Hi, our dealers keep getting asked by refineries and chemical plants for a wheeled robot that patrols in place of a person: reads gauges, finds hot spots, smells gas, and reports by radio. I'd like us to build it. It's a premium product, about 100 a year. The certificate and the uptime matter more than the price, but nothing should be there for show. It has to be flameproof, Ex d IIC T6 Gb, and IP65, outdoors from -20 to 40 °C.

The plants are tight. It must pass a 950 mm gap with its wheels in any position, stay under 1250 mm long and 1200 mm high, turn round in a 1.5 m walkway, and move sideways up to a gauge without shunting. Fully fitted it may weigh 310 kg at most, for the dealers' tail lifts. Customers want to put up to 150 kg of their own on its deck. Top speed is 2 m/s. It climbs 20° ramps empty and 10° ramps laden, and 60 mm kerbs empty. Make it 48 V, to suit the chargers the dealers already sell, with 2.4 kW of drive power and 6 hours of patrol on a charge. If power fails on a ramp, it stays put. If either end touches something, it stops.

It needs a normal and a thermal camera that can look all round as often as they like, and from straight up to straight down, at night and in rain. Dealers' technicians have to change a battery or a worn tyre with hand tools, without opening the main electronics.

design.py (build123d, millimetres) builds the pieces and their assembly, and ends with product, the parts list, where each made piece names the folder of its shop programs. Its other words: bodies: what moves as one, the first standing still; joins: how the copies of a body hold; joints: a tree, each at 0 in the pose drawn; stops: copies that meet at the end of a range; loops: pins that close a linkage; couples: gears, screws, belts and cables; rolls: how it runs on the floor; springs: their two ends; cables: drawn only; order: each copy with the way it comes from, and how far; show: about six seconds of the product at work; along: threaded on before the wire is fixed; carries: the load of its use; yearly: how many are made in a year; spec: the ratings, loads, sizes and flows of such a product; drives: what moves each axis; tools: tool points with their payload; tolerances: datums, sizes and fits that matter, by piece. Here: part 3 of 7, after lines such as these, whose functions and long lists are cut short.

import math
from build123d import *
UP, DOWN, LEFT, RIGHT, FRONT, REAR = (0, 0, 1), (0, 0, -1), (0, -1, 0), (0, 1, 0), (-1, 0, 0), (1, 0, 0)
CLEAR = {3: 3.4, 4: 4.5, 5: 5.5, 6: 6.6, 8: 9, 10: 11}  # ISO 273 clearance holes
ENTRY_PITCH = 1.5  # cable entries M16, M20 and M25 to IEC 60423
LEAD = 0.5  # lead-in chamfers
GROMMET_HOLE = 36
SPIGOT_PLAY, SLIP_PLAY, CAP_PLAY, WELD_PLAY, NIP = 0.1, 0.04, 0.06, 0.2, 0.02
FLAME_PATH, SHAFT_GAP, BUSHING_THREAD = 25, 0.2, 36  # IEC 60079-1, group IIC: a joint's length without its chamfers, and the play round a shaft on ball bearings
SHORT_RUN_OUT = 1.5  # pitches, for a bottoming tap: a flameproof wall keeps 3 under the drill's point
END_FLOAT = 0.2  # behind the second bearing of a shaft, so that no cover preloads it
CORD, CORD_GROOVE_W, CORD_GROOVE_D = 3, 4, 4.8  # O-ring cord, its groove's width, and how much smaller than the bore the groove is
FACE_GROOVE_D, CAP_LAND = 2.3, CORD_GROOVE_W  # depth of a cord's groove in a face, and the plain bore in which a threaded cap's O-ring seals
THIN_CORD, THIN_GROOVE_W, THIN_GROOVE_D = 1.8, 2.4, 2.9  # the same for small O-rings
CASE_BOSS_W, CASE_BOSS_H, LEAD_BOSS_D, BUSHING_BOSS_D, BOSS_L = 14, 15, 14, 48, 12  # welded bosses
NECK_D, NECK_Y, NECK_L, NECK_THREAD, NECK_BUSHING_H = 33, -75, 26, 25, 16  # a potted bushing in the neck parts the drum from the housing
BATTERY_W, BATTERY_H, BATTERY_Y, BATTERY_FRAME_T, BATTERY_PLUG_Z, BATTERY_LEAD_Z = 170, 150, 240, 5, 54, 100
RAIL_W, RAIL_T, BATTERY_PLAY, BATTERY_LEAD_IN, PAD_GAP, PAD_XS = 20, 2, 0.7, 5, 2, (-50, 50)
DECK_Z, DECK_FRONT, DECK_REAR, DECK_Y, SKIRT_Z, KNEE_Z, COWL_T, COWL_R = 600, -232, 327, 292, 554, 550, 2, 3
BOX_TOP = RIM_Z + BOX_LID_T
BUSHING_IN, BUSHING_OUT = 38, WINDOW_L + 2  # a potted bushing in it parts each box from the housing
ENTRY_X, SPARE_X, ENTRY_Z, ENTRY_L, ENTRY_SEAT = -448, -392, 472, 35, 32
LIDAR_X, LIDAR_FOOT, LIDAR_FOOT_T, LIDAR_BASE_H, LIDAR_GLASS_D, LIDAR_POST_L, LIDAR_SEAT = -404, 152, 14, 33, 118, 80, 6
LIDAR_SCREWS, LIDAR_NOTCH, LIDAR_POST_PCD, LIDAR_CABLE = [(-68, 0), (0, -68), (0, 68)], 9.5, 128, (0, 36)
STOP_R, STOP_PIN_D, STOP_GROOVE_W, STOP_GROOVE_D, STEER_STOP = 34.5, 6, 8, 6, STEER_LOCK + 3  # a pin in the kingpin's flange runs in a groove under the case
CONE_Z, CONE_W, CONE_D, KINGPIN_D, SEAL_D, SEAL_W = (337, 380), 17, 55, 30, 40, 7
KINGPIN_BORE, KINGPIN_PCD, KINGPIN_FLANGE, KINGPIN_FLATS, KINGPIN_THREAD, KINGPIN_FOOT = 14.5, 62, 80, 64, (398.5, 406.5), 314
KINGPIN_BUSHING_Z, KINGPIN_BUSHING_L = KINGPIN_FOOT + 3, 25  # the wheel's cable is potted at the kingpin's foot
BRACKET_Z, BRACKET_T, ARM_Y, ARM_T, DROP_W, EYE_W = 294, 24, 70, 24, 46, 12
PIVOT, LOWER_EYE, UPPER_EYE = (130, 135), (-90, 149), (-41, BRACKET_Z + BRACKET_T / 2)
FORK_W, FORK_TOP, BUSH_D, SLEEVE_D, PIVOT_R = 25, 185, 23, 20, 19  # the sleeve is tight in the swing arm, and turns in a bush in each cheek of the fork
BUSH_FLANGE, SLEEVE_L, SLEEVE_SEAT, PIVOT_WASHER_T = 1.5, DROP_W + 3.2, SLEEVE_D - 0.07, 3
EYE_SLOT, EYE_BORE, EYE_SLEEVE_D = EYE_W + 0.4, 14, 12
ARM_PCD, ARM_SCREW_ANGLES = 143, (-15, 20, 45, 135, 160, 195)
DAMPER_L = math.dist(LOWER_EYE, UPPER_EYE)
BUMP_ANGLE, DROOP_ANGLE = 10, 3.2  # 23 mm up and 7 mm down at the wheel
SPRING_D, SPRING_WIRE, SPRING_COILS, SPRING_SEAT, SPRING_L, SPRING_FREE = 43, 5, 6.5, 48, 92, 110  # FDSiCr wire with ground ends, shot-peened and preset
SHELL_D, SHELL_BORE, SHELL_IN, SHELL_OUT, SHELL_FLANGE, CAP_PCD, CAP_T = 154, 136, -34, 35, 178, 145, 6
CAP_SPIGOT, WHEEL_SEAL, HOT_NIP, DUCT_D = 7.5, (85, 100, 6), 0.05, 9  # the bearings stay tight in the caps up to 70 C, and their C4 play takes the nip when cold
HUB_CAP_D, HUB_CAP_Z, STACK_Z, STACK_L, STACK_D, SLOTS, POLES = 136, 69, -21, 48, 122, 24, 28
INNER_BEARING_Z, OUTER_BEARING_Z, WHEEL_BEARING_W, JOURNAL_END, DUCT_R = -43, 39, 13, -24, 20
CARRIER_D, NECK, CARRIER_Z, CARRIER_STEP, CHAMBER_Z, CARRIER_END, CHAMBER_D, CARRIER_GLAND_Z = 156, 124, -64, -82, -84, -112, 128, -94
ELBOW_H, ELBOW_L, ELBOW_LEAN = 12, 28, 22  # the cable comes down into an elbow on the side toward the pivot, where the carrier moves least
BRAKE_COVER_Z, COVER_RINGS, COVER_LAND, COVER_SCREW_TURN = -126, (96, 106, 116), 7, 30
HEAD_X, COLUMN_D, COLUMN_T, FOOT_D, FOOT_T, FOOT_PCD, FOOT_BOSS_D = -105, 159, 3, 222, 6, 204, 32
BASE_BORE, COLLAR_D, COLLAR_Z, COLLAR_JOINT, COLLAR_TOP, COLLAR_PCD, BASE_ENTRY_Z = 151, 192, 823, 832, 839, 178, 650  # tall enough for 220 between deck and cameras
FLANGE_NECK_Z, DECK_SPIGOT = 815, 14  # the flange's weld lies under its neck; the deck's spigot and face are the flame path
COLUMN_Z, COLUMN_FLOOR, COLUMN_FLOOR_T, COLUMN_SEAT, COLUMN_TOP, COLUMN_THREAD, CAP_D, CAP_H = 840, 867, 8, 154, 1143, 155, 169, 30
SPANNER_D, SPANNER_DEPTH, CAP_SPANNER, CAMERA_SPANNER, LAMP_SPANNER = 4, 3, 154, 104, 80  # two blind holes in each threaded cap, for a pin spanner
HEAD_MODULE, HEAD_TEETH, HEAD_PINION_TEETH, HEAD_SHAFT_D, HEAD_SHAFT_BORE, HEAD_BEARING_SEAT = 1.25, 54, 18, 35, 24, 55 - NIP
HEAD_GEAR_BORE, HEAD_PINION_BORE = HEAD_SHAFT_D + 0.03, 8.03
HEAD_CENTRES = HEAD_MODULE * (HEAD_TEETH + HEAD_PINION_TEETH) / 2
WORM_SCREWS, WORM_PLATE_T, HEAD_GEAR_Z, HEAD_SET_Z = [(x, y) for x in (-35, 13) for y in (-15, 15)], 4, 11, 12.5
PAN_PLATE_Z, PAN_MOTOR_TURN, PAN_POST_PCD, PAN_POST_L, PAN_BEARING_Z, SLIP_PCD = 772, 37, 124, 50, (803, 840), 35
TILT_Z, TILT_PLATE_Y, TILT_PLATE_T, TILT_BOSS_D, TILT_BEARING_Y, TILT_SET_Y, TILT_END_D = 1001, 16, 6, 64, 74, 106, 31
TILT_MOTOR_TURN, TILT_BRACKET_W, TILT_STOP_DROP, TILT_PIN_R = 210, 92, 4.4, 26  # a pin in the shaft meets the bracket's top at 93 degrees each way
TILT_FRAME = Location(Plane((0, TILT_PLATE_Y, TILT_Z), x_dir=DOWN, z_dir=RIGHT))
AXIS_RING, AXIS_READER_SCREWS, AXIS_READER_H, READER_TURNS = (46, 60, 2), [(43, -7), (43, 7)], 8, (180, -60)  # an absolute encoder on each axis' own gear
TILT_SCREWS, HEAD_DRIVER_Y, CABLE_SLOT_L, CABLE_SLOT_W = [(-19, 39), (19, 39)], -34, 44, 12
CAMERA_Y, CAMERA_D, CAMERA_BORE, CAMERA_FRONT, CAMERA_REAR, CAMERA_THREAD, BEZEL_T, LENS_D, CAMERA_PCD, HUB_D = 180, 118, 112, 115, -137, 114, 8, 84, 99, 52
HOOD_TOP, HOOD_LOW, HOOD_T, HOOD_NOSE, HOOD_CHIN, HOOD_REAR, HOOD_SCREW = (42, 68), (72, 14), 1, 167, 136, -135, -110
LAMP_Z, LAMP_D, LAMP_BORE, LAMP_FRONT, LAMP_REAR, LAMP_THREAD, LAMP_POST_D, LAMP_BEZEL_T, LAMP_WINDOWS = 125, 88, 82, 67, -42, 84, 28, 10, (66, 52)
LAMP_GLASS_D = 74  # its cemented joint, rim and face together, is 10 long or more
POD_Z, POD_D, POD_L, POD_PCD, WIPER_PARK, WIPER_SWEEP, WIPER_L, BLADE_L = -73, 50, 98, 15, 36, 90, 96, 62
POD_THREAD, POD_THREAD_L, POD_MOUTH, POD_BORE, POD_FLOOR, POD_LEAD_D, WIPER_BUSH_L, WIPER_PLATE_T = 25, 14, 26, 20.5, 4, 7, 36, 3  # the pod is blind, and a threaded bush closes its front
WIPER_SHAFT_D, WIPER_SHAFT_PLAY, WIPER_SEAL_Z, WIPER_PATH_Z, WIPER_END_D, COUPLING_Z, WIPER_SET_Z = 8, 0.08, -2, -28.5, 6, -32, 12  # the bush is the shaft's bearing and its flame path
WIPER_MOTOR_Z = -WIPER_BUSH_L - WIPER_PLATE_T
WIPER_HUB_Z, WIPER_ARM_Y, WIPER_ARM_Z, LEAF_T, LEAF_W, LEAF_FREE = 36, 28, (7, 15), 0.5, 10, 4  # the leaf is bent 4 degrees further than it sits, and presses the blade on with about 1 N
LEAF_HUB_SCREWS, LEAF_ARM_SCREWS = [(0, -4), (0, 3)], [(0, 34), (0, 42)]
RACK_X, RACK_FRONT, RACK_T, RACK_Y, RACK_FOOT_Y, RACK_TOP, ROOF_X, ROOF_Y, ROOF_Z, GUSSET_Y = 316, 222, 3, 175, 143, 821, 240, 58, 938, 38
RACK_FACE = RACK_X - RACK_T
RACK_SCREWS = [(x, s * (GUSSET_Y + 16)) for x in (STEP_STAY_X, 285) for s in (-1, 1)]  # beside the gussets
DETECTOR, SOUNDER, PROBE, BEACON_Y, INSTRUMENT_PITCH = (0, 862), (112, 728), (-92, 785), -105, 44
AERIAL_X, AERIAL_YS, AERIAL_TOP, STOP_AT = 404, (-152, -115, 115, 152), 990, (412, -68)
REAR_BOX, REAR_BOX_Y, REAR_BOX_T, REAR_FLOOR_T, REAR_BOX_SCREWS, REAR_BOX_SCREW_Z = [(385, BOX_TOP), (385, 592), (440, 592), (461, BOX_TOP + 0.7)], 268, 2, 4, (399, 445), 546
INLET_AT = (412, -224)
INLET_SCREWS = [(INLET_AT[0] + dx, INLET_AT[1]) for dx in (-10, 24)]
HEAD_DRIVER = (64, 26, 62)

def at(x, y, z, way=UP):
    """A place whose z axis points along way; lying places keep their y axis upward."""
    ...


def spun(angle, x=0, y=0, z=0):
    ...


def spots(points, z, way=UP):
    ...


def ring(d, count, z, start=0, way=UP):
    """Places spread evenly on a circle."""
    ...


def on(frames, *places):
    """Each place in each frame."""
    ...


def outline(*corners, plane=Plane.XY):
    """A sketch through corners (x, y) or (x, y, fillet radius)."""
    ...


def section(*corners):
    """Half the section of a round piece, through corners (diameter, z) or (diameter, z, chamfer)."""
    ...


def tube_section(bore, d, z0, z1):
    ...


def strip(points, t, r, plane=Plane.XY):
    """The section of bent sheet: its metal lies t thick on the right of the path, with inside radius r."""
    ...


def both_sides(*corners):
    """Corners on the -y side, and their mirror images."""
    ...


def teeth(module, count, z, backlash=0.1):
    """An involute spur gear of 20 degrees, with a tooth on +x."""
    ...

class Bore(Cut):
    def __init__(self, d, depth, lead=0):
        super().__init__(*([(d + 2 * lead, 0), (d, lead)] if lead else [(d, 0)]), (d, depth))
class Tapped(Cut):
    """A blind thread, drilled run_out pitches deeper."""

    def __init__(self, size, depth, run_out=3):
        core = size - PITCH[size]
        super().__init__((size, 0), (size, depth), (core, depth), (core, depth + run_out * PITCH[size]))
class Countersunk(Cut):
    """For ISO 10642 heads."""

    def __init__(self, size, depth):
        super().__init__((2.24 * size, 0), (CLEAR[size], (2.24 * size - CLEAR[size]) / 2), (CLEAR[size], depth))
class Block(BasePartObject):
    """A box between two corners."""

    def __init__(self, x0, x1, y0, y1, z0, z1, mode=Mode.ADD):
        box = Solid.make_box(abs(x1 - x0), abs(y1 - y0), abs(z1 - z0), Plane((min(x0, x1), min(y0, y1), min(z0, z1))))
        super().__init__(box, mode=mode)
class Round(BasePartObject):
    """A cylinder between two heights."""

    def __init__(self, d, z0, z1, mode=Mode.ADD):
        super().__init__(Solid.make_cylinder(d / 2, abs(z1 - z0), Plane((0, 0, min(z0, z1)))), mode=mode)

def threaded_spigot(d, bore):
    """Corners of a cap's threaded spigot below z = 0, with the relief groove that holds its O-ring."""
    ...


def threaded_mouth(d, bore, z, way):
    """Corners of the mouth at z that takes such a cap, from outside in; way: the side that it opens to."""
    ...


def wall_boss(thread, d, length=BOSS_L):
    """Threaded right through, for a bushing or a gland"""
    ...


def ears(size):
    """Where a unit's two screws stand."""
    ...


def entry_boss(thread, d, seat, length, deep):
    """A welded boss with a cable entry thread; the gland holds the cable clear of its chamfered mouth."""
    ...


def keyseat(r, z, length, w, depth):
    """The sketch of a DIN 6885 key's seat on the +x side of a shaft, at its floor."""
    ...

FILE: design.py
def make_brake_cover():
    """Its face and its spigot's land are the flame path; the O-ring lies inside them."""
    face, spigot, land, floor = CARRIER_END - CAP_T, CHAMBER_D - CAP_PLAY, CARRIER_END + COVER_LAND, CHAMBER_D - THIN_GROOVE_D
    end = land + THIN_GROOVE_W + 1
    with BuildPart() as cover:
        revolve(section((0, BRAKE_COVER_Z), (130, BRAKE_COVER_Z, 1), (130, face), (CARRIER_D, face, LEAD), (CARRIER_D, CARRIER_END), (spigot, CARRIER_END), (spigot, land), (floor, land),
                        (floor, land + THIN_GROOVE_W), (spigot, land + THIN_GROOVE_W), (spigot, end, LEAD), (116, end), (116, BRAKE_COVER_Z + 5), (0, BRAKE_COVER_Z + 5)), Axis.Z)
        for d in COVER_RINGS:
            revolve(tube_section(d - 2, d + 2, BRAKE_COVER_Z, BRAKE_COVER_Z + 1), Axis.Z, mode=Mode.SUBTRACT)
        with Locations(*ring(ARM_PCD, 6, CARRIER_END, COVER_SCREW_TURN)):
            Bore(CLEAR[4], CAP_T)
    return cover.part


# ---------------------------------------------------------------- pan-tilt head


def make_head_foot():
    with BuildPart() as foot:
        Round(FOOT_D, 0, FOOT_T)
        with Locations(*ring(FOOT_PCD, 4, FOOT_T, 45)):
            Countersunk(6, FOOT_T)
        with Locations((0, 0, FOOT_T)):
            Bore(FOOT_BOSS_D + WELD_PLAY, FOOT_T)
    return foot.part


def make_foot_boss():
    return wall_boss(20, FOOT_BOSS_D)


def make_head_base():
    with BuildPart() as base:
        revolve(tube_section(BASE_BORE, COLUMN_D, DECK_Z + FOOT_T, FLANGE_NECK_Z), Axis.Z)
        with Locations(at(0, COLUMN_D / 2, BASE_ENTRY_Z, RIGHT)):
            Bore(ENTRY_SEAT, 12)
    return base.part


def make_head_entry():
    return entry_boss(25, 38, ENTRY_SEAT, ENTRY_L, 6)


def make_head_flange(stock=0):
    """A weld-neck flange; its face and bore are turned after welding."""
    bore, face, tube, foot = BASE_BORE - 2 * stock, COLLAR_JOINT + stock, COLUMN_D - 2 * COLUMN_T, COLLAR_JOINT - DECK_SPIGOT - 1
    with BuildPart() as flange:
        revolve(section((tube, FLANGE_NECK_Z), (COLUMN_D, FLANGE_NECK_Z), (COLUMN_D, COLLAR_Z), (COLLAR_D, COLLAR_Z, LEAD), (COLLAR_D, face), (bore, face, LEAD), (bore, foot), (tube, foot)), Axis.Z)
        if not stock:
            with Locations(*ring(COLLAR_PCD, 6, COLLAR_JOINT)):
                Bore(5, COLLAR_JOINT - COLLAR_Z)  # M5
    return flange.part


def make_pan_deck():
    """The pan shaft's flame path lies between its two bearings."""
    spigot, under, (low, high) = BASE_BORE - SPIGOT_PLAY, PAN_PLATE_Z + WORM_PLATE_T + PAN_POST_L, PAN_BEARING_Z
    top, path, skirt = high + 11 + SEAL_W, HEAD_SHAFT_D + SHAFT_GAP, COLLAR_JOINT - DECK_SPIGOT
    with BuildPart() as deck:
        revolve(section((HEAD_BEARING_SEAT, low, LEAD), (64, low, LEAD), (64, skirt), (spigot, skirt, LEAD), (spigot, COLLAR_JOINT), (COLLAR_D, COLLAR_JOINT), (COLLAR_D, COLLAR_TOP, LEAD),
                        (64, COLLAR_TOP), (64, top, LEAD), (HEAD_BEARING_SEAT, top, LEAD), (HEAD_BEARING_SEAT, high), (50, high), (50, high - 1), (path, high - 1), (path, high - 1 - FLAME_PATH),
                        (50, high - 1 - FLAME_PATH), (50, low + 10), (HEAD_BEARING_SEAT, low + 10)), Axis.Z)  # N7 for two 61907
        for d, floor in ((BASE_BORE - 7, under), (PAN_POST_PCD - 14, COLLAR_JOINT)):
            revolve(tube_section(64, d, skirt, floor), Axis.Z, mode=Mode.SUBTRACT)
        with Locations(*ring(COLLAR_PCD, 6, COLLAR_TOP)):
            Bore(CLEAR[5], COLLAR_TOP - COLLAR_JOINT)
        with Locations(*ring(PAN_POST_PCD, 4, under, PAN_MOTOR_TURN, DOWN)):
            Tapped(5, 7.5, SHORT_RUN_OUT)
    return deck.part


def make_pan_motor_plate():
    motor = spun(PAN_MOTOR_TURN, HEAD_CENTRES, 0, WORM_PLATE_T)
    with BuildPart() as plate:
        Round(BASE_BORE - 7, 0, WORM_PLATE_T)
        with Locations(motor, at(0, 0, WORM_PLATE_T)):
            Bore(14, WORM_PLATE_T)
        with Locations(*on([motor], *spots(WORM_SCREWS, 0))):
            Countersunk(4, WORM_PLATE_T)
        with Locations(*ring(PAN_POST_PCD, 4, WORM_PLATE_T, PAN_MOTOR_TURN)):
            Bore(CLEAR[5], WORM_PLATE_T)
        with Locations(*ring(SLIP_PCD, 2, WORM_PLATE_T, PAN_MOTOR_TURN), *on([spun(READER_TURNS[0])], *spots(AXIS_READER_SCREWS, WORM_PLATE_T))):
            Bore(3, WORM_PLATE_T)  # M3
    return plate.part


def make_turntable():
    """A circlip under the lower bearing holds it down."""
    end, clip, land, under, d = PAN_PLATE_Z + HEAD_GEAR_Z, PAN_BEARING_Z[0], PAN_BEARING_Z[1] + 10, COLUMN_FLOOR - COLUMN_FLOOR_T, COLUMN_SEAT - WELD_PLAY
    with BuildPart() as table:
        revolve(section((HEAD_SHAFT_BORE, end, LEAD), (HEAD_SHAFT_D, end, LEAD), (HEAD_SHAFT_D, clip - 1.6), (33, clip - 1.6), (33, clip), (HEAD_SHAFT_D, clip), (HEAD_SHAFT_D, land), (SEAL_D, land, LEAD),
                        (SEAL_D, under), (d, under), (d, COLUMN_FLOOR), (HEAD_SHAFT_BORE, COLUMN_FLOOR, 1)), Axis.Z)
        Block(HEAD_SHAFT_D / 2 - 1, 20, -10, 10, end + HEAD_SET_Z - 3, end + HEAD_SET_Z + 3, Mode.SUBTRACT)  # for the gear's set screw
        with Locations(*spots(TILT_SCREWS, COLUMN_FLOOR)):
            Bore(5, COLUMN_FLOOR_T)  # M5
        with Locations(*on([at(0, HEAD_DRIVER_Y, 0)], *spots(ears(HEAD_DRIVER), COLUMN_FLOOR))):
            Bore(4, COLUMN_FLOOR_T)  # M4
    return table.part


def make_column():
    bore = COLUMN_D - 2 * COLUMN_T
    with BuildPart() as column:
        revolve(section((bore, COLUMN_FLOOR), (COLUMN_SEAT, COLUMN_FLOOR), (COLUMN_SEAT, COLUMN_Z, 0.8), (COLUMN_D, COLUMN_Z), (COLUMN_D, COLUMN_TOP), *threaded_mouth(COLUMN_THREAD, bore, COLUMN_TOP, 1)), Axis.Z)
        with Locations(at(0, COLUMN_D / 2, TILT_Z, RIGHT)):
            Bore(TILT_BOSS_D + WELD_PLAY, COLUMN_D)
    return column.part


def make_column_cap():
    with BuildPart() as cap:
        revolve(section((0, CAP_H - 5), (146, CAP_H - 5), *threaded_spigot(COLUMN_THREAD, 146), (CAP_D, 0, 1), (CAP_D, CAP_H, 2), (0, CAP_H)), Axis.Z)
        with Locations(*ring(CAP_SPANNER, 2, CAP_H)):
            Bore(SPANNER_D, SPANNER_DEPTH)
    return cap.part

def make_tilt_boss(stock=0):
    """Flame path and bearing seat are bored in line after welding."""
    start, end = TILT_BEARING_Y - 1 - FLAME_PATH, TILT_BEARING_Y + 11 + SEAL_W
    path, relief, seat, floor = HEAD_SHAFT_D + SHAFT_GAP - 2 * stock, 50 - 2 * stock, HEAD_BEARING_SEAT - 2 * stock, TILT_BEARING_Y + stock
    with BuildPart() as boss:
        revolve(section((path, start), (42, start, LEAD), (42, 66), (TILT_BOSS_D, 66, LEAD), (TILT_BOSS_D, end, LEAD), (seat, end, LEAD), (seat, floor), (relief, floor), (relief, floor - 1), (path, floor - 1)), Axis.Z)  # N7 for the 61907
    return boss.part


def make_tilt_shaft():
    """Its x axis points up."""
    step, end, d, wheel = TILT_BEARING_Y + 9.8, TILT_SET_Y + 10, TILT_END_D - SLIP_PLAY, TILT_PLATE_Y + HEAD_GEAR_Z + HEAD_SET_Z
    with BuildPart() as shaft:
        half = [(HEAD_SHAFT_D, step, LEAD), (d, step), (d, end, LEAD), (HEAD_SHAFT_BORE, end)]
        revolve(section(*half, *[(c[0], -c[1], *c[2:]) for c in half[::-1]]), Axis.Z)
        Block(HEAD_SHAFT_D / 2 - 1, 20, -10, 10, wheel - 3, wheel + 3, Mode.SUBTRACT)
        for s in (-1, 1):
            Block(-20, 1 - TILT_END_D / 2, -10, 10, s * TILT_SET_Y - 4, s * TILT_SET_Y + 4, Mode.SUBTRACT)
        with BuildSketch(Plane.YZ):  # the camera cables' way in
            with Locations((0, -CABLE_SLOT_L / 2)):
                SlotOverall(CABLE_SLOT_L, CABLE_SLOT_W, rotation=90)
        extrude(amount=-20, mode=Mode.SUBTRACT)
        with Locations(at(HEAD_SHAFT_D / 2, 0, TILT_PLATE_Y + TILT_PLATE_T / 2, REAR)):
            Bore(STOP_PIN_D - NIP, 8)
    return shaft.part


def make_head_gear():
    with BuildPart() as gear:
        extrude(teeth(HEAD_MODULE, HEAD_TEETH, 0), 8, dir=UP)
        Round(50, 8, 17)
        Round(41, 17, 18)
        Round(AXIS_RING[0] - 0.05, -1, 0)
        with Locations((0, 0, 18)):
            Bore(HEAD_GEAR_BORE, 19, LEAD)
        with Locations(at(25, 0, HEAD_SET_Z, REAR)):
            Bore(5, 10)  # M5
    return gear.part


def make_head_pinion():
    with BuildPart() as pinion:
        extrude(teeth(HEAD_MODULE, HEAD_PINION_TEETH, -1), 10, dir=UP)
        Round(19, 9, 17)
        with Locations((0, 0, 17)):
            Bore(HEAD_PINION_BORE, 18, LEAD)
        with Locations(at(9.5, 0, HEAD_SET_Z + 0.5, REAR)):
            Bore(4, 8)  # M4
    return pinion.part


def make_tilt_bracket():
    motor = TILT_FRAME * spun(TILT_MOTOR_TURN, HEAD_CENTRES, 0, TILT_PLATE_T)
    with BuildPart() as bracket:
        extrude(strip([(47, COLUMN_FLOOR), (TILT_PLATE_Y, COLUMN_FLOOR), (TILT_PLATE_Y, TILT_Z - TILT_STOP_DROP)], TILT_PLATE_T, 9, Plane.YZ), TILT_BRACKET_W / 2, both=True)
        with Locations(TILT_FRAME * at(0, 0, TILT_PLATE_T)):
            Bore(HEAD_SHAFT_D + 2, TILT_PLATE_T)
        with Locations(motor):
            Bore(14, TILT_PLATE_T)
        with Locations(*on([motor], *spots(WORM_SCREWS, 0))):
            Countersunk(4, TILT_PLATE_T)
        with Locations(*on([TILT_FRAME * spun(READER_TURNS[1])], *spots(AXIS_READER_SCREWS, TILT_PLATE_T))):
            Bore(3, TILT_PLATE_T)  # M3
        with Locations(*spots(TILT_SCREWS, COLUMN_FLOOR + TILT_PLATE_T)):
            Bore(CLEAR[5], TILT_PLATE_T)
    return bracket.part


def make_camera_hub():
    start, shoulder, end, bore = TILT_BEARING_Y + 10, TILT_BEARING_Y + 19, CAMERA_Y - 48, TILT_SET_Y + 11
    with BuildPart() as hub:
        revolve(section((TILT_END_D, start, LEAD), (SEAL_D, start, LEAD), (SEAL_D, shoulder), (HUB_D, shoulder, LEAD), (HUB_D, end, LEAD), (HUB_D - 8, end), (HUB_D - 8, bore + 3), (22, bore + 3), (22, bore), (TILT_END_D, bore)), Axis.Z)
        with Locations(at(0, -HUB_D / 2, TILT_SET_Y, LEFT)):
            Bore(6, 13)  # M6
    return hub.part


POD_CABLE_Z = CAMERA_FRONT + BEZEL_T - POD_L + POD_FLOOR + POD_LEAD_D / 2
POD_LINER_Y, POD_LINER_L = 1 - CAMERA_BORE / 2, 8  # lines the hole for the wiper's lead


def camera_tube(side):
    """About the tilt axis: z forward, y up; the column is on the -x side of the left one."""
    with BuildPart() as tube:
        revolve(section((CAMERA_BORE, CAMERA_FRONT), (CAMERA_D, CAMERA_FRONT), (CAMERA_D, CAMERA_REAR), *threaded_mouth(CAMERA_THREAD, CAMERA_BORE, CAMERA_REAR, -1)), Axis.Z)
        with Locations(at(-side * CAMERA_D / 2, 0, 0, (-side, 0, 0))):
            Bore(HUB_D + WELD_PLAY, 20)
        with Locations(at(0, CAMERA_D / 2, 0, RIGHT)):
            Bore(LAMP_POST_D + WELD_PLAY, 10)
        if side > 0:
            with Locations(at(0, -CAMERA_D / 2, POD_CABLE_Z, LEFT)):
                Bore(POD_LEAD_D, 10)  # the wiper's lead
    return tube.part


def make_left_camera_tube():
    return camera_tube(1)


def make_right_camera_tube():
    return camera_tube(-1)


def make_camera_bezel():
    seat = LENS_D + 4.2
    with BuildPart() as bezel:
        revolve(section((seat, -12, LEAD), (CAMERA_BORE - WELD_PLAY, -12, LEAD), (CAMERA_BORE - WELD_PLAY, 0), (CAMERA_D, 0), (CAMERA_D, BEZEL_T, LEAD), (LENS_D, BEZEL_T), (LENS_D, 4), (seat, 4)), Axis.Z)
        with Locations(*ring(CAMERA_PCD, 2, -12, 45, DOWN)):
            Tapped(4, 7.5)
    return bezel.part


def make_camera_cap():
    with BuildPart() as cap:
        revolve(section((0, 4), (CAMERA_SPANNER - 14, 4), (CAMERA_SPANNER - 14, 0), (105, 0), *threaded_spigot(CAMERA_THREAD, 105), (CAMERA_D, 0), (CAMERA_D, BEZEL_T, 1), (0, BEZEL_T)), Axis.Z)
        with Locations(*ring(CAMERA_SPANNER, 2, BEZEL_T)):
            Bore(SPANNER_D, SPANNER_DEPTH)
    return cap.part


def hood(side):
    (top_x, top_y), (low_x, low_y) = HOOD_TOP, HOOD_LOW
    flank = math.dist(HOOD_TOP, HOOD_LOW)
    with BuildPart() as sheet:
        extrude(strip([(-low_x, low_y), (-top_x, top_y), (top_x, top_y), (low_x, low_y)], HOOD_T, 2, Plane.XY.offset(HOOD_REAR)), HOOD_NOSE - HOOD_REAR)
        for s in (-1, 1):
            way = Vector(s * (low_x - top_x), low_y - top_y).normalized()
            face = Plane((s * top_x, top_y, 0), x_dir=way, z_dir=way.cross(Vector(UP)))
            extrude(outline((3, HOOD_NOSE), (flank, HOOD_CHIN), (flank + 1, HOOD_CHIN), (flank + 1, HOOD_NOSE), plane=face), 3, both=True, mode=Mode.SUBTRACT)
            if s == -side:  # room for the hub
                extrude(outline((flank + 1, -42), (flank - 24, -26, 5), (flank - 24, 26, 5), (flank + 1, 42), plane=face), 3, both=True, mode=Mode.SUBTRACT)
        for z, d in ((0, 16.5), (HOOD_SCREW, CLEAR[4])):
            with Locations(at(0, top_y, z, RIGHT)):
                Bore(d, HOOD_T)
    return sheet.part


def make_left_hood():
    return hood(1)


def make_right_hood():
    return hood(-1)


HOOD_SEAT, LAMP_NUT_Z = HOOD_TOP[1] - HOOD_T, 52


def make_hood_spacer():
    with BuildPart() as spacer:
        revolve(section((4, CAMERA_D / 2), (14, CAMERA_D / 2), (14, HOOD_SEAT, LEAD), (4, HOOD_SEAT)), Axis.Z)  # M4
    return spacer.part


def make_lamp_socket():
    """Its thread is the flame path round the lamp's post; the plain mouth takes the O-ring."""
    land = HOOD_SEAT - CAP_LAND
    with BuildPart() as socket:
        revolve(section((16, LAMP_NUT_Z), (LAMP_POST_D, LAMP_NUT_Z, LEAD), (LAMP_POST_D, HOOD_SEAT, LEAD), (16.2, HOOD_SEAT, LEAD), (16.2, land), (16, land)), Axis.Z)  # M16 x 1.5
    return socket.part


def make_lamp_post():
    """Screwed home and marked before the lamp is welded on, so that this looks ahead; a nut inside the camera's tube locks it."""
    end, seat, top, land, floor = LAMP_NUT_Z - 10, HOOD_TOP[1], LAMP_Z - 37, HOOD_SEAT - CAP_LAND, 16.2 - THIN_GROOVE_D
    with BuildPart() as post:
        revolve(section((8, end), (16, end, 1), (16, land), (floor, land), (floor, land + THIN_GROOVE_W), (16, land + THIN_GROOVE_W), (16, seat), (LAMP_POST_D, seat), (LAMP_POST_D, top, LEAD), (8, top)), Axis.Z)  # M16 x 1.5
    return post.part


def make_lamp_housing():
    floor = LAMP_REAR + 12
    with BuildPart() as housing:
        revolve(section((0, LAMP_REAR), (LAMP_D, LAMP_REAR, 2), (LAMP_D, LAMP_FRONT), *threaded_mouth(LAMP_THREAD, LAMP_BORE, LAMP_FRONT, 1), (LAMP_BORE, floor), (46, floor), (46, floor - 7), (0, floor - 7)), Axis.Z)
        with Locations(at(0, -LAMP_D / 2, 0, LEFT)):
            Bore(LAMP_POST_D + WELD_PLAY, 10)
        with Locations(*ring(58, 2, floor)):
            Tapped(4, 6.5, SHORT_RUN_OUT)
    return housing.part


def lamp_bezel(window):
    seat = LAMP_GLASS_D + 0.2
    with BuildPart() as bezel:
        revolve(section((window, 6), (seat, 6), *threaded_spigot(LAMP_THREAD, seat), (LAMP_D, 0, LEAD), (LAMP_D, LAMP_BEZEL_T, LEAD), (window, LAMP_BEZEL_T, 1)), Axis.Z)
        with Locations(*ring(LAMP_SPANNER, 2, LAMP_BEZEL_T)):
            Bore(SPANNER_D - 1, SPANNER_DEPTH)
    return bezel.part


def make_left_lamp_bezel():
    return lamp_bezel(LAMP_WINDOWS[0])


def make_right_lamp_bezel():
    return lamp_bezel(LAMP_WINDOWS[1])


def make_wiper_pod():
    """About its front face. It is hollowed to lie on the camera's tube, and is welded to it all round."""
    core, floor = POD_THREAD - ENTRY_PITCH, POD_FLOOR - POD_L
    with BuildPart() as pod:
        revolve(section((0, -POD_L), (POD_D, -POD_L, 1), (POD_D, 0, 1), (POD_MOUTH, 0, LEAD), (POD_MOUTH, -CAP_LAND), (POD_THREAD, -CAP_LAND), (POD_THREAD, -POD_THREAD_L - 2.5), (core, -POD_THREAD_L - 2.5),
                        (core, WIPER_MOTOR_Z), (POD_BORE, WIPER_MOTOR_Z), (POD_BORE, floor), (0, floor)), Axis.Z)  # M25 x 1.5
        with Locations((0, -POD_Z)):
            Round(CAMERA_D, -POD_L, 0, Mode.SUBTRACT)
        with Locations(at(0, POD_D / 2, floor + POD_LEAD_D / 2, RIGHT)):
            Bore(POD_LEAD_D, POD_D / 2)
    return pod.part


def make_wiper_bush():
    """Screwed into the pod with a pin spanner, six turns deep; its nose clamps the motor's plate"""
    collar, floor, nose = POD_MOUTH - SPIGOT_PLAY, POD_MOUTH - THIN_GROOVE_D, POD_THREAD - ENTRY_PITCH - 0.5
    with BuildPart() as bush:
        revolve(section((17, -WIPER_BUSH_L), (nose, -WIPER_BUSH_L, LEAD), (nose, -POD_THREAD_L - 1), (POD_THREAD, -POD_THREAD_L), (POD_THREAD, -CAP_LAND), (floor, -CAP_LAND), (floor, -1), (collar, -1), (collar, 0),
                        (WIPER_SHAFT_D, 0), (WIPER_SHAFT_D, WIPER_PATH_Z, 0.3), (17, WIPER_PATH_Z)), Axis.Z)  # M25 x 1.5
        with Locations(*ring(16, 2, 0)):
            Bore(SPANNER_D - 1, SPANNER_DEPTH)
    return bush.part


def make_wiper_shaft():
    """Its flame path lies behind the O-ring, and its collar behind the bush keeps it in"""
    d, end, collar, foot, top = WIPER_SHAFT_D - WIPER_SHAFT_PLAY, WIPER_END_D - SLIP_PLAY, WIPER_PATH_Z - END_FLOAT, 0.5 - WIPER_BUSH_L, 18
    floor, low, high = WIPER_SHAFT_D - THIN_GROOVE_D, WIPER_SEAL_Z - THIN_GROOVE_W / 2, WIPER_SEAL_Z + THIN_GROOVE_W / 2
    with BuildPart() as shaft:
        revolve(section((0, foot), (15, foot, LEAD), (15, collar, LEAD), (d, collar), (d, low), (floor, low), (floor, high), (d, high), (d, 1, 0.3), (end, 1), (end, top, 0.3), (0, top)), Axis.Z)
        Block(WIPER_END_D / 2 - 0.5, 5, -5, 5, WIPER_SET_Z - 3, top, Mode.SUBTRACT)  # for the hub's set screw
        with Locations(at(0, 0, foot, DOWN)):
            Bore(4.05, 9)  # the motor's shaft
        with Locations(at(7.5, 0, COUPLING_Z, REAR)):
            Bore(3, 7.5)  # M3
    return shaft.part


def make_wiper_motor_plate():
    with BuildPart() as plate:
        revolve(tube_section(CLEAR[4], POD_THREAD - ENTRY_PITCH - 0.5, 0, WIPER_PLATE_T), Axis.Z)
        with Locations(*ring(POD_PCD, 2, WIPER_PLATE_T)):
            Countersunk(3, WIPER_PLATE_T)
    return plate.part


def make_wiper_hub():
    with BuildPart() as hub:
        revolve(section((0, 1), (15, 1, LEAD), (15, WIPER_HUB_Z, LEAD), (0, WIPER_HUB_Z)), Axis.Z)
        with Locations(at(0, 0, 1, DOWN)):
            Bore(WIPER_END_D + 0.05, 17.5)
        with Locations(at(0, -7.5, WIPER_SET_Z, LEFT)):
            Bore(4, 7)  # M4
        with Locations(*spots(LEAF_HUB_SCREWS, WIPER_HUB_Z)):
            Tapped(3, 6.5)
    return hub.part


def make_wiper_spring():
    """The arm's hinge and its spring in one."""
    with BuildPart() as leaf:
        extrude(strip([(46, WIPER_ARM_Z[1]), (WIPER_ARM_Y - 2, WIPER_ARM_Z[1]), (9, WIPER_HUB_Z), (-7.5, WIPER_HUB_Z)], LEAF_T, 2, Plane.YZ), LEAF_W / 2, both=True)
        with Locations(*spots(LEAF_HUB_SCREWS, WIPER_HUB_Z + LEAF_T), *spots(LEAF_ARM_SCREWS, WIPER_ARM_Z[1] + LEAF_T)):
            Bore(CLEAR[3], LEAF_T)
    return leaf.part


def make_wiper_arm():
    """Along +y from its shaft, over the window's face."""
    low, high = WIPER_ARM_Z
    with BuildPart() as arm:
        extrude(outline((-6.5, WIPER_ARM_Y, 2), (6.5, WIPER_ARM_Y, 2), (7.5, WIPER_L, 2), (-7.5, WIPER_L, 2), plane=Plane.XY.offset(low)), high - low)
        with Locations(*spots(LEAF_ARM_SCREWS, high)):
            Bore(3, high - low)  # M3
    return arm.part


BLADE_SECTION = [(s * x, z) for s in (-1, 1) for x, z in [(3.5, 7), (3.5, 5), (0.3, 4.5), (0.3, 3), (1.2, 3), (0.3, -0.1)][::-s]]  # the lip flips over on its neck


def make_wiper_blade():
    with BuildPart() as blade:
        extrude(outline(*BLADE_SECTION), BLADE_L)
    return blade.part


# ---------------------------------------------------------------- instrument rack and antenna housing


def instrument_screws():
    return [(y + s * INSTRUMENT_PITCH / 2, z) for y, z in (DETECTOR, SOUNDER, PROBE) for s in (-1, 1)]


def make_rack():
    with BuildPart() as rack:
        extrude(strip([(ROOF_X, ROOF_Z), (RACK_X, ROOF_Z), (RACK_X, DECK_Z), (RACK_FRONT, DECK_Z)], RACK_T, 4, Plane.XZ), RACK_Y, both=True)
        front = both_sides((DECK_Z, -RACK_FOOT_Y), (DECK_Z + 10, -RACK_FOOT_Y), (DECK_Z + 44, -RACK_Y, 10), (RACK_TOP, -RACK_Y, 24), (RACK_TOP, -ROOF_Y, 6), (ROOF_Z, -ROOF_Y))
        extrude(outline(*[(c[1], c[0], *c[2:]) for c in front], plane=Plane.YZ.offset(RACK_FRONT)), RACK_X - RACK_FRONT, mode=Mode.INTERSECT)
        with BuildSketch(Plane.YZ.offset(RACK_FACE)):
            with Locations(*[(-104, z) for z in (670, 697, 724)]):
                SlotOverall(70, 12)
            with Locations(*[(0, z) for z in (626, 646, 666, 686, 706)]):
                SlotOverall(36, 9)
            with Locations(*instrument_screws()):
                Circle(CLEAR[5] / 2)
            with Locations(DETECTOR, SOUNDER, PROBE):
                Circle(8)
        extrude(amount=RACK_T, mode=Mode.SUBTRACT)
        with Locations(*spots(RACK_SCREWS, DECK_Z + RACK_T)):
            Bore(CLEAR[6], RACK_T)
    return rack.part


def make_rack_gusset():
    foot = DECK_Z + RACK_T
    with BuildPart() as gusset:
        extrude(outline((246, foot), (RACK_FACE - 6, foot), (RACK_FACE, foot + 6), (RACK_FACE, 796), (RACK_FACE - 10, 796)), RACK_T / 2, both=True)
    return gusset.part


def make_antenna_housing():
    with BuildPart() as housing:
        extrude(strip(REAR_BOX, REAR_BOX_T, 3, Plane.XZ), REAR_BOX_Y, both=True)
        with Locations(*spots([(AERIAL_X, y) for y in AERIAL_YS], REAR_BOX[1][1])):
            Bore(12.5, REAR_BOX_T)
        with Locations(at(*STOP_AT, REAR_BOX[1][1])):
            Bore(22.3, REAR_BOX_T)  # IEC 60947-5-1 panel hole
    return housing.part


def make_antenna_housing_end():
    with BuildPart() as end:
        extrude(outline(REAR_BOX[0], (*REAR_BOX[1], 5), (*REAR_BOX[2], 5), REAR_BOX[3]), REAR_BOX_T / 2, both=True)
        with Locations(*[(x, REAR_BOX_SCREW_Z, REAR_BOX_T / 2) for x in REAR_BOX_SCREWS]):
            Bore(CLEAR[4], REAR_BOX_T)
    return end.part


FLOOR_SCREWS = [(-LIDAR_X, y) for x, y in LIDAR_SCREWS[1:]]


def make_antenna_floor():
    with BuildPart() as floor:
        path = [(REAR_BOX_Y, BOX_TOP + 24), (REAR_BOX_Y, BOX_TOP), (-REAR_BOX_Y, BOX_TOP), (-REAR_BOX_Y, BOX_TOP + 24)]
        extrude(strip(path, REAR_FLOOR_T, REAR_FLOOR_T, Plane.YZ.offset(REAR_BOX[0][0] + 4)), 61)
        with Locations(*spots(FLOOR_SCREWS + INLET_SCREWS, BOX_TOP + REAR_FLOOR_T)):
            Bore(CLEAR[5], REAR_FLOOR_T)
        with Locations(at(-LIDAR_X, -LIDAR_CABLE[1], BOX_TOP + REAR_FLOOR_T), at(*INLET_AT, BOX_TOP + REAR_FLOOR_T)):
            Bore(20, REAR_FLOOR_T)
        with Locations(*[at(x, s * REAR_BOX_Y, REAR_BOX_SCREW_Z, (0, s, 0)) for x in REAR_BOX_SCREWS for s in (-1, 1)]):
            Bore(4, REAR_FLOOR_T)  # M4
    return floor.part


# ---------------------------------------------------------------- bought parts


def turned(*corners):
    with BuildPart() as part:
        revolve(section(*corners), Axis.Z)
    return part.part


def make_cap_screw(size, length):
    """ISO 4762"""
    head, key = {3: (5.5, 2.5), 4: (7, 3), 5: (8.5, 4), 6: (10, 5), 8: (13, 6), 10: (16, 8)}[size]
    with BuildPart() as screw:
        revolve(section((0, -length), (size, -length, min(0.12 * size, 0.6)), (size, 0), (head, 0), (head, size, size / 10), (0, size)), Axis.Z)
        with BuildSketch(Plane.XY.offset(size)):
            RegularPolygon(key / 2, 6, major_radius=False)
        extrude(amount=-0.55 * size, mode=Mode.SUBTRACT)
    return screw.part


def make_button_screw(size, length):
    """ISO 7380"""
    head, high, key = {3: (5.7, 1.65, 2), 4: (7.6, 2.2, 2.5), 5: (9.5, 2.75, 3), 6: (10.5, 3.3, 4)}[size]
    with BuildPart() as screw:
        revolve(section((0, -length), (size, -length, 0.1 * size), (size, 0), (head, 0), (head, 0.15 * high), (0.85 * head, 0.55 * high), (0.55 * head, high), (0, high)), Axis.Z)
        with BuildSketch(Plane.XY.offset(high)):
            RegularPolygon(key / 2, 6, major_radius=False)
        extrude(amount=-0.6 * high, mode=Mode.SUBTRACT)
    return screw.part


def make_countersunk_screw(size, length):
    """ISO 10642"""
    with BuildPart() as screw:
        revolve(section((0, -length), (size, -length, 0.1 * size), (size, -0.62 * size), (2.24 * size, 0), (0, 0)), Axis.Z)
        with BuildSketch():
            RegularPolygon({3: 2, 4: 2.5, 5: 3, 6: 4}[size] / 2, 6, major_radius=False)
        extrude(amount=-0.44 * size, mode=Mode.SUBTRACT)
    return screw.part


def make_set_screw(size, length):
    """ISO 4026"""
    with BuildPart() as screw:
        revolve(section((0, -length), (size, -length, 0.1 * size), (size, 0), (0, 0)), Axis.Z)
        with BuildSketch():
            RegularPolygon(size / 4, 6, major_radius=False)
        extrude(amount=-0.39 * length, mode=Mode.SUBTRACT)
    return screw.part


def make_nut(size, flats, high, collar=0):
    with BuildPart() as nut:
        with BuildSketch():
            RegularPolygon(flats / 2, 6, major_radius=False)
        extrude(amount=high)
        if collar:
            Round(0.9 * flats, high, high + collar)
        Round(size, 0, high + collar, Mode.SUBTRACT)
    return nut.part


def make_standoff(size, flats, length, stud):
    """Male below z = 0, female at the top."""
    with BuildPart() as post:
        with BuildSketch():
            RegularPolygon(flats / 2, 6, major_radius=False)
        extrude(amount=length)
        Round(size, -stud, 0)
        with Locations((0, 0, length)):
            Bore(size, min(3 * size + 6, length - 2))
    return post.part


def make_ring(bore, d, width):
    """A bearing's ring, a washer or a bush."""
    return turned((bore, 0), (d, 0), (d, width), (bore, width))


def make_inner_ring(bore, d, width):
    return make_ring(bore, bore + 0.32 * (d - bore), width)


def make_outer_ring(bore, d, width):
    """With the balls and seals."""
    inner, race = bore + 0.32 * (d - bore) + 0.1, d - 0.32 * (d - bore)
    return turned((inner, 0.3), (race, 0.3), (race, 0), (d, 0, 0.3), (d, width, 0.3), (race, width), (race, width - 0.3), (inner, width - 0.3))


TAPER_ROLLER_BEARING_BORE = 30  # bore
TAPER_ROLLER_BEARING_OD = 55  # outside diameter
TAPER_ROLLER_BEARING_T = 17  # width in all, back to back
TAPER_ROLLER_BEARING_B = 17  # width of the inner ring
TAPER_ROLLER_BEARING_CW = 13  # width of the outer ring
TAPER_ROLLER_BEARING_RI = 1  # inner ring: corner radius at the back, smallest
TAPER_ROLLER_BEARING_RO = 1.0  # outer ring: corner radius at the back, smallest
TAPER_ROLLER_BEARING_ROLLER = 5.9  # roller diameter, middle
TAPER_ROLLER_BEARING_N = 19  # rollers
TAPER_ROLLER_BEARING_ANGLE = 15.996  # outer raceway from the axis
TAPER_ROLLER_BEARING_LEAN = 14.064  # roller axis from the shaft's axis
TAPER_ROLLER_BEARING_APEX = -76.837  # height where the cones meet
TAPER_ROLLER_BEARING_S = 87.448  # from there to the roller's middle


def make_taper_roller_bearing_outer_ring():
    slope = math.tan(math.radians(TAPER_ROLLER_BEARING_ANGLE))
    with BuildPart() as ring:
        Cylinder(TAPER_ROLLER_BEARING_OD / 2, TAPER_ROLLER_BEARING_CW, align=(Align.CENTER, Align.CENTER, Align.MIN))
        fillet(ring.edges().filter_by(GeomType.CIRCLE).sort_by(Axis.Z)[0], TAPER_ROLLER_BEARING_RO)
        Cone(0.04 - TAPER_ROLLER_BEARING_APEX * slope, 0.04 + (TAPER_ROLLER_BEARING_CW - TAPER_ROLLER_BEARING_APEX) * slope, TAPER_ROLLER_BEARING_CW, align=(Align.CENTER, Align.CENTER, Align.MIN), mode=Mode.SUBTRACT)
    return ring.part


def make_taper_roller_bearing_inner_ring():
    half = math.radians(TAPER_ROLLER_BEARING_ANGLE - TAPER_ROLLER_BEARING_LEAN)  # the roller's own taper
    slope = math.tan(math.radians(TAPER_ROLLER_BEARING_LEAN) - half)
    long = 0.68 * TAPER_ROLLER_BEARING_B
    low, high = TAPER_ROLLER_BEARING_T - 0.87 * TAPER_ROLLER_BEARING_B, TAPER_ROLLER_BEARING_T - 0.19 * TAPER_ROLLER_BEARING_B  # the raceway lies between two ribs
    r_low, r_high = (low - TAPER_ROLLER_BEARING_APEX) * slope + 0.05, (high - TAPER_ROLLER_BEARING_APEX) * slope + 0.05
    cage = (TAPER_ROLLER_BEARING_BORE + TAPER_ROLLER_BEARING_OD) / 4 + 0.2 * TAPER_ROLLER_BEARING_ROLLER
    flare = 0.41 * TAPER_ROLLER_BEARING_B * math.tan(math.radians(TAPER_ROLLER_BEARING_LEAN))
    with BuildPart() as ring:
        with Locations((0, 0, (low + high) / 2)):
            Cone(cage - flare, cage + flare, 0.82 * TAPER_ROLLER_BEARING_B)
            Cone(cage - flare - 0.12 * TAPER_ROLLER_BEARING_ROLLER, cage + flare - 0.12 * TAPER_ROLLER_BEARING_ROLLER, 0.82 * TAPER_ROLLER_BEARING_B, mode=Mode.SUBTRACT)
        with Locations(*[Rot(0, 0, 360 * k / TAPER_ROLLER_BEARING_N) * Pos(0, 0, TAPER_ROLLER_BEARING_APEX) * Rot(0, TAPER_ROLLER_BEARING_LEAN, 0) * Pos(0, 0, TAPER_ROLLER_BEARING_S) for k in range(TAPER_ROLLER_BEARING_N)]):
            Cone((TAPER_ROLLER_BEARING_S - long / 2) * math.tan(half), (TAPER_ROLLER_BEARING_S + long / 2) * math.tan(half), long)
        with BuildSketch(Plane.XZ):
            Polygon((TAPER_ROLLER_BEARING_BORE / 2, TAPER_ROLLER_BEARING_T - TAPER_ROLLER_BEARING_B), (r_low + 0.12 * TAPER_ROLLER_BEARING_ROLLER, TAPER_ROLLER_BEARING_T - TAPER_ROLLER_BEARING_B), (r_low + 0.12 * TAPER_ROLLER_BEARING_ROLLER, low), (r_low, low), (r_high, high),
                    (r_high + 0.35 * TAPER_ROLLER_BEARING_ROLLER, high), (r_high + 0.35 * TAPER_ROLLER_BEARING_ROLLER, TAPER_ROLLER_BEARING_T), (TAPER_ROLLER_BEARING_BORE / 2, TAPER_ROLLER_BEARING_T), align=None)
        revolve(axis=Axis.Z)
        fillet(ring.edges().filter_by(GeomType.CIRCLE).group_by(Axis.Z)[-1].sort_by(SortBy.RADIUS)[0], TAPER_ROLLER_BEARING_RI)
    return ring.part


def make_seal(bore, d, width):
    """ISO 6194 lip seal."""
    return turned((bore + 2, 0), (d, 0), (d, width, 0.5), (d - 3, width), (d - 3, 1.5), (bore + 5, 1.5), (bore + 4, width - 1), (bore + 1, width - 1), (bore, width - 2), (bore, width - 3))


def make_o_ring(bore, d=CORD):
    with BuildPart() as cord:
        Torus(bore / 2 + d / 2, d / 2)
    return cord.part


def make_cord(length, width, r):
    """Spliced into a ring; z = 0 is the face that has its groove."""
    way = outline(*both_sides(*[(s * length / 2, -width / 2, r) for s in (-1, 1)]), plane=Plane.XY.offset(-FACE_GROOVE_D / 2)).outer_wire()
    with BuildPart() as cord:
        with BuildSketch(Plane(way @ 0, z_dir=way % 0)):
            Circle(CORD / 2)
        sweep(path=way)
    return cord.part


def make_grommet(bore, t):
    """For sheet that lies from z = 0 to -t."""
    lip = GROMMET_HOLE + 4
    return turned((bore, 2), (lip, 2, 1), (lip, 0), (GROMMET_HOLE, 0), (GROMMET_HOLE, -t), (lip, -t), (lip, -t - 2, 1), (bore, -t - 2))


def make_neck_bushing():
    """From the neck's top, with the battery's two poles at each end."""
    with BuildPart() as bushing:
        revolve(section((0, -NECK_L), (22, -NECK_L, 1), (22, -16), (NECK_THREAD, -16), (NECK_THREAD, 0), (28, 0), (28, NECK_BUSHING_H, 1), (0, NECK_BUSHING_H)), Axis.Z)
        with BuildSketch():
            RegularPolygon(15, 6, major_radius=False)
        extrude(amount=11)
    return bushing.part


def make_kingpin_bushing():
    """Headless, with a slot for its key; the cable is potted in its whole length."""
    with BuildPart() as bushing:
        revolve(section((10, 0), (16, 0, 0.8), (16, 14), (14, 14), (14, KINGPIN_BUSHING_L, LEAD), (10, KINGPIN_BUSHING_L)), Axis.Z)
        Block(-8, 8, -1, 1, 0, 2, Mode.SUBTRACT)
    return bushing.part


def make_kingpin_liner():
    d = KINGPIN_BORE - 0.1
    return turned((12, -10), (d, -10, LEAD), (d, 0), (20, 0), (20, 1.5), (12, 1.5, 1))


def make_battery_pad():
    """Over the upper edge of the far frame's window; the battery squeezes it by 0.5."""
    half, under = BATTERY_FRAME_T / 2, -PAD_GAP - 0.5
    with BuildPart() as pad:
        extrude(outline((-half - 2, 6), (-half - 2, under, 2), (half + 2, under, 2), (half + 2, 6), (half, 6), (half, 0), (-half, 0), (-half, 6), plane=Plane.YZ), 15, both=True)
    return pad.part


def make_bushing():
    """From the wall's outside inward along z, with a keyed plug on each end."""
    with BuildPart() as bushing:
        revolve(section((0, -BUSHING_OUT), (33, -BUSHING_OUT, 1), (33, 0), (BUSHING_THREAD, 0), (BUSHING_THREAD, BOSS_L), (38, BOSS_L), (38, BUSHING_IN, 1), (0, BUSHING_IN)), Axis.Z)
        with BuildSketch(Plane.XY.offset(BOSS_L)):
            RegularPolygon(20.5, 6, major_radius=False)
        extrude(amount=6)
    return bushing.part


def make_lead_bushing():
    """Its lead is potted in the bore."""
    with BuildPart() as bushing:
        Round(8, 2, BOSS_L)
        with BuildSketch(Plane.XY.offset(BOSS_L)):
            RegularPolygon(5.5, 6, major_radius=False)
        extrude(amount=6)
        Round(2.5, 0, BOSS_L + 6, Mode.SUBTRACT)
    return bushing.part


def make_charging_socket():
    """With its screw cap on."""
    with BuildPart() as socket:
        revolve(section((0, -9), (25, -9, 0.8), (25, 0), (32, 0), (32, 8), (44, 12), (44, 40), (48, 40), (48, 62, 3), (0, 62)), Axis.Z)
        with BuildSketch():
            RegularPolygon(17, 6, major_radius=False)
        extrude(amount=8)
        with PolarLocations(24, 8):
            Round(5, 40, 62, Mode.SUBTRACT)
    return socket.part


def make_dowel(d, length):
    """ISO 8734"""
    return turned((0, 0), (d, 0, 0.1 * d), (d, length, 0.1 * d), (0, length))


def make_circlip(groove, d, t):
    """DIN 471"""
    with BuildPart() as clip:
        revolve(tube_section(groove, d, 0, t), Axis.Z)
        Block(-2, 2, -d, 0, 0, t, Mode.SUBTRACT)
    return clip.part


def make_key(w, h, length):
    """DIN 6885 A, on its seat's floor."""
    with BuildPart() as key:
        extrude(keyseat(0, 0, length, w, 0), h)
    return key.part


def make_lock_nut():
    """KMK 6"""
    with BuildPart() as nut:
        revolve(section((KINGPIN_D, 0), (38, 0), (45, 2), (45, 9), (KINGPIN_D, 9)), Axis.Z)
        with PolarLocations(22.5, 4):
            Box(4, 5, 18, mode=Mode.SUBTRACT)
    return nut.part


GLANDS = {16: (21, 26, 10), 20: (26, 30, 13), 25: (34, 44, 18)}  # by thread: across flats, length and bore


def make_gland(thread, blanked=False):
    flats, length, bore = GLANDS[thread]
    with BuildPart() as gland:
        with BuildSketch():
            RegularPolygon(flats / 2, 6, major_radius=False)
        extrude(amount=0.22 * length)
        with BuildSketch(Plane.XY.offset(0.3 * length)):
            RegularPolygon(flats / 2, 6, major_radius=False, rotation=30)
        extrude(amount=0.28 * length)
        revolve(section((0, -9), (thread, -9, 0.8), (thread, 0), (0.88 * flats, 0), (0.88 * flats, length, 1), (0, length)), Axis.Z)
        Round(bore, length - 10 if blanked else -9, length, Mode.SUBTRACT)
    return gland.part

def make_elbow_gland():
    """It swivels on its M16 nipple until its nut is tight; the cable leaves along x."""
    flats, length, bore = GLANDS[16]
    outlet = at(0, 0, ELBOW_H, REAR)
    with BuildPart() as gland:
        with BuildSketch():
            RegularPolygon(flats / 2 - 1, 6, major_radius=False)
        extrude(amount=4)
        revolve(section((0, -9), (16, -9, 0.8), (16, 0), (17, 0), (17, ELBOW_H), (0, ELBOW_H)), Axis.Z)
        with Locations(outlet):
            Round(0.88 * flats, -9, ELBOW_L)
        for start in (12, 19):
            with BuildSketch(outlet * at(0, 0, start)):
                RegularPolygon(flats / 2, 6, major_radius=False)
            extrude(amount=5)
        Round(bore + 1, -9, ELBOW_H + 2, Mode.SUBTRACT)
        with Locations(outlet):
            Round(bore, 0, ELBOW_L, Mode.SUBTRACT)
    return gland.part


def make_stopping_plug(thread):
    with BuildPart() as plug:
        Round(thread, -10, 0)
        with BuildSketch():
            RegularPolygon(thread // 4, 6, major_radius=False)
        extrude(amount=-6, mode=Mode.SUBTRACT)
    return plug.part


def make_flanged_bush():
    return turned((SLEEVE_D, -10), (BUSH_D, -10, 0.4), (BUSH_D, 0), (30, 0), (30, BUSH_FLANGE), (SLEEVE_D, BUSH_FLANGE))


def make_cable_clip(d, drop, screw, screw_x):
    """DIN 3016, hanging from z = 0, round a cable along y."""
    with BuildPart() as clip:
        Block(0, screw_x + 7, -6, 6, -1.6, 0)
        with Locations((0, 0, -drop)):
            Cylinder(drop - 0.3, 12, rotation=(90, 0, 0))
            Cylinder(d / 2, 12, rotation=(90, 0, 0), mode=Mode.SUBTRACT)
        with Locations((screw_x, 0)):
            Bore(CLEAR[screw], 1.6)
    return clip.part


DAMPER_D, DAMPER_ROD, DAMPER_TOP, PISTON = 26, 10, 89, (66, 72)


def lever_travel(angle):
    """How much the damper shortens when the swing arm rises by angle."""
    eye = (Vector(*LOWER_EYE) - Vector(*PIVOT)).rotate(Axis.Z, -angle) + Vector(*PIVOT)
    return DAMPER_L - (Vector(*UPPER_EYE) - eye).length


BUMP, DROOP = lever_travel(BUMP_ANGLE), -lever_travel(-DROOP_ANGLE)


def make_damper_body():
    """From its eye along z."""
    with BuildPart() as body:
        Cylinder(10, EYE_W, rotation=(90, 0, 0))
        Block(-6, 6, -EYE_W / 2, EYE_W / 2, 0, 19)
        revolve(section((0, 18), (DAMPER_D, 18, 2), (DAMPER_D, DAMPER_TOP, 1), (DAMPER_ROD + 0.1, DAMPER_TOP), (DAMPER_ROD + 0.1, PISTON[1] + DROOP), (20, PISTON[1] + DROOP), (20, 22), (0, 22)), Axis.Z)
        Cylinder(EYE_BORE / 2, EYE_W, rotation=(90, 0, 0), mode=Mode.SUBTRACT)
    return body.part


def make_damper_rod():
    seat, stop = SPRING_SEAT + SPRING_L, DAMPER_TOP + BUMP
    with BuildPart() as rod:
        revolve(section((0, PISTON[0]), (19.9, PISTON[0]), (19.9, PISTON[1]), (DAMPER_ROD, PISTON[1]), (DAMPER_ROD, stop), (31, stop), (31, seat), (SPRING_D + 3, seat), (SPRING_D + 3, seat + 2),
                        (16, seat + 4), (16, seat + 5), (EYE_W - 1, seat + 7), (EYE_W - 1, DAMPER_L - 6), (0, DAMPER_L - 6)), Axis.Z)
        with Locations((0, 0, DAMPER_L)):
            Cylinder(10, EYE_W, rotation=(90, 0, 0))
            Cylinder(EYE_BORE / 2, EYE_W, rotation=(90, 0, 0), mode=Mode.SUBTRACT)
    return rod.part


def make_preload_collar():
    return turned((DAMPER_D, SPRING_SEAT - 6), (36, SPRING_SEAT - 6), (SPRING_D + 1, SPRING_SEAT - 3), (SPRING_D + 1, SPRING_SEAT), (31, SPRING_SEAT), (31, SPRING_SEAT + 3), (DAMPER_D, SPRING_SEAT + 3))


def make_hub_stator():
    with BuildPart() as stator:
        Round(42, JOURNAL_END, OUTER_BEARING_Z)
        Round(50, 0, 16)
        with BuildSketch(Plane.XY.offset(STACK_Z)):
            Circle(STACK_D / 2)
            with PolarLocations(STACK_D / 2, SLOTS):
                Rectangle(7, 2.5, mode=Mode.SUBTRACT)
            Circle(36, mode=Mode.SUBTRACT)
        extrude(amount=STACK_L)
        Round(74, 4, 12)
        Round(30.03, JOURNAL_END, OUTER_BEARING_Z, Mode.SUBTRACT)
        Block(0, 18.3, -4, 4, JOURNAL_END, OUTER_BEARING_Z, Mode.SUBTRACT)
        with Locations((0, DUCT_R + 1)):
            Round(DUCT_D + 1, JOURNAL_END, -2, Mode.SUBTRACT)
    return stator.part
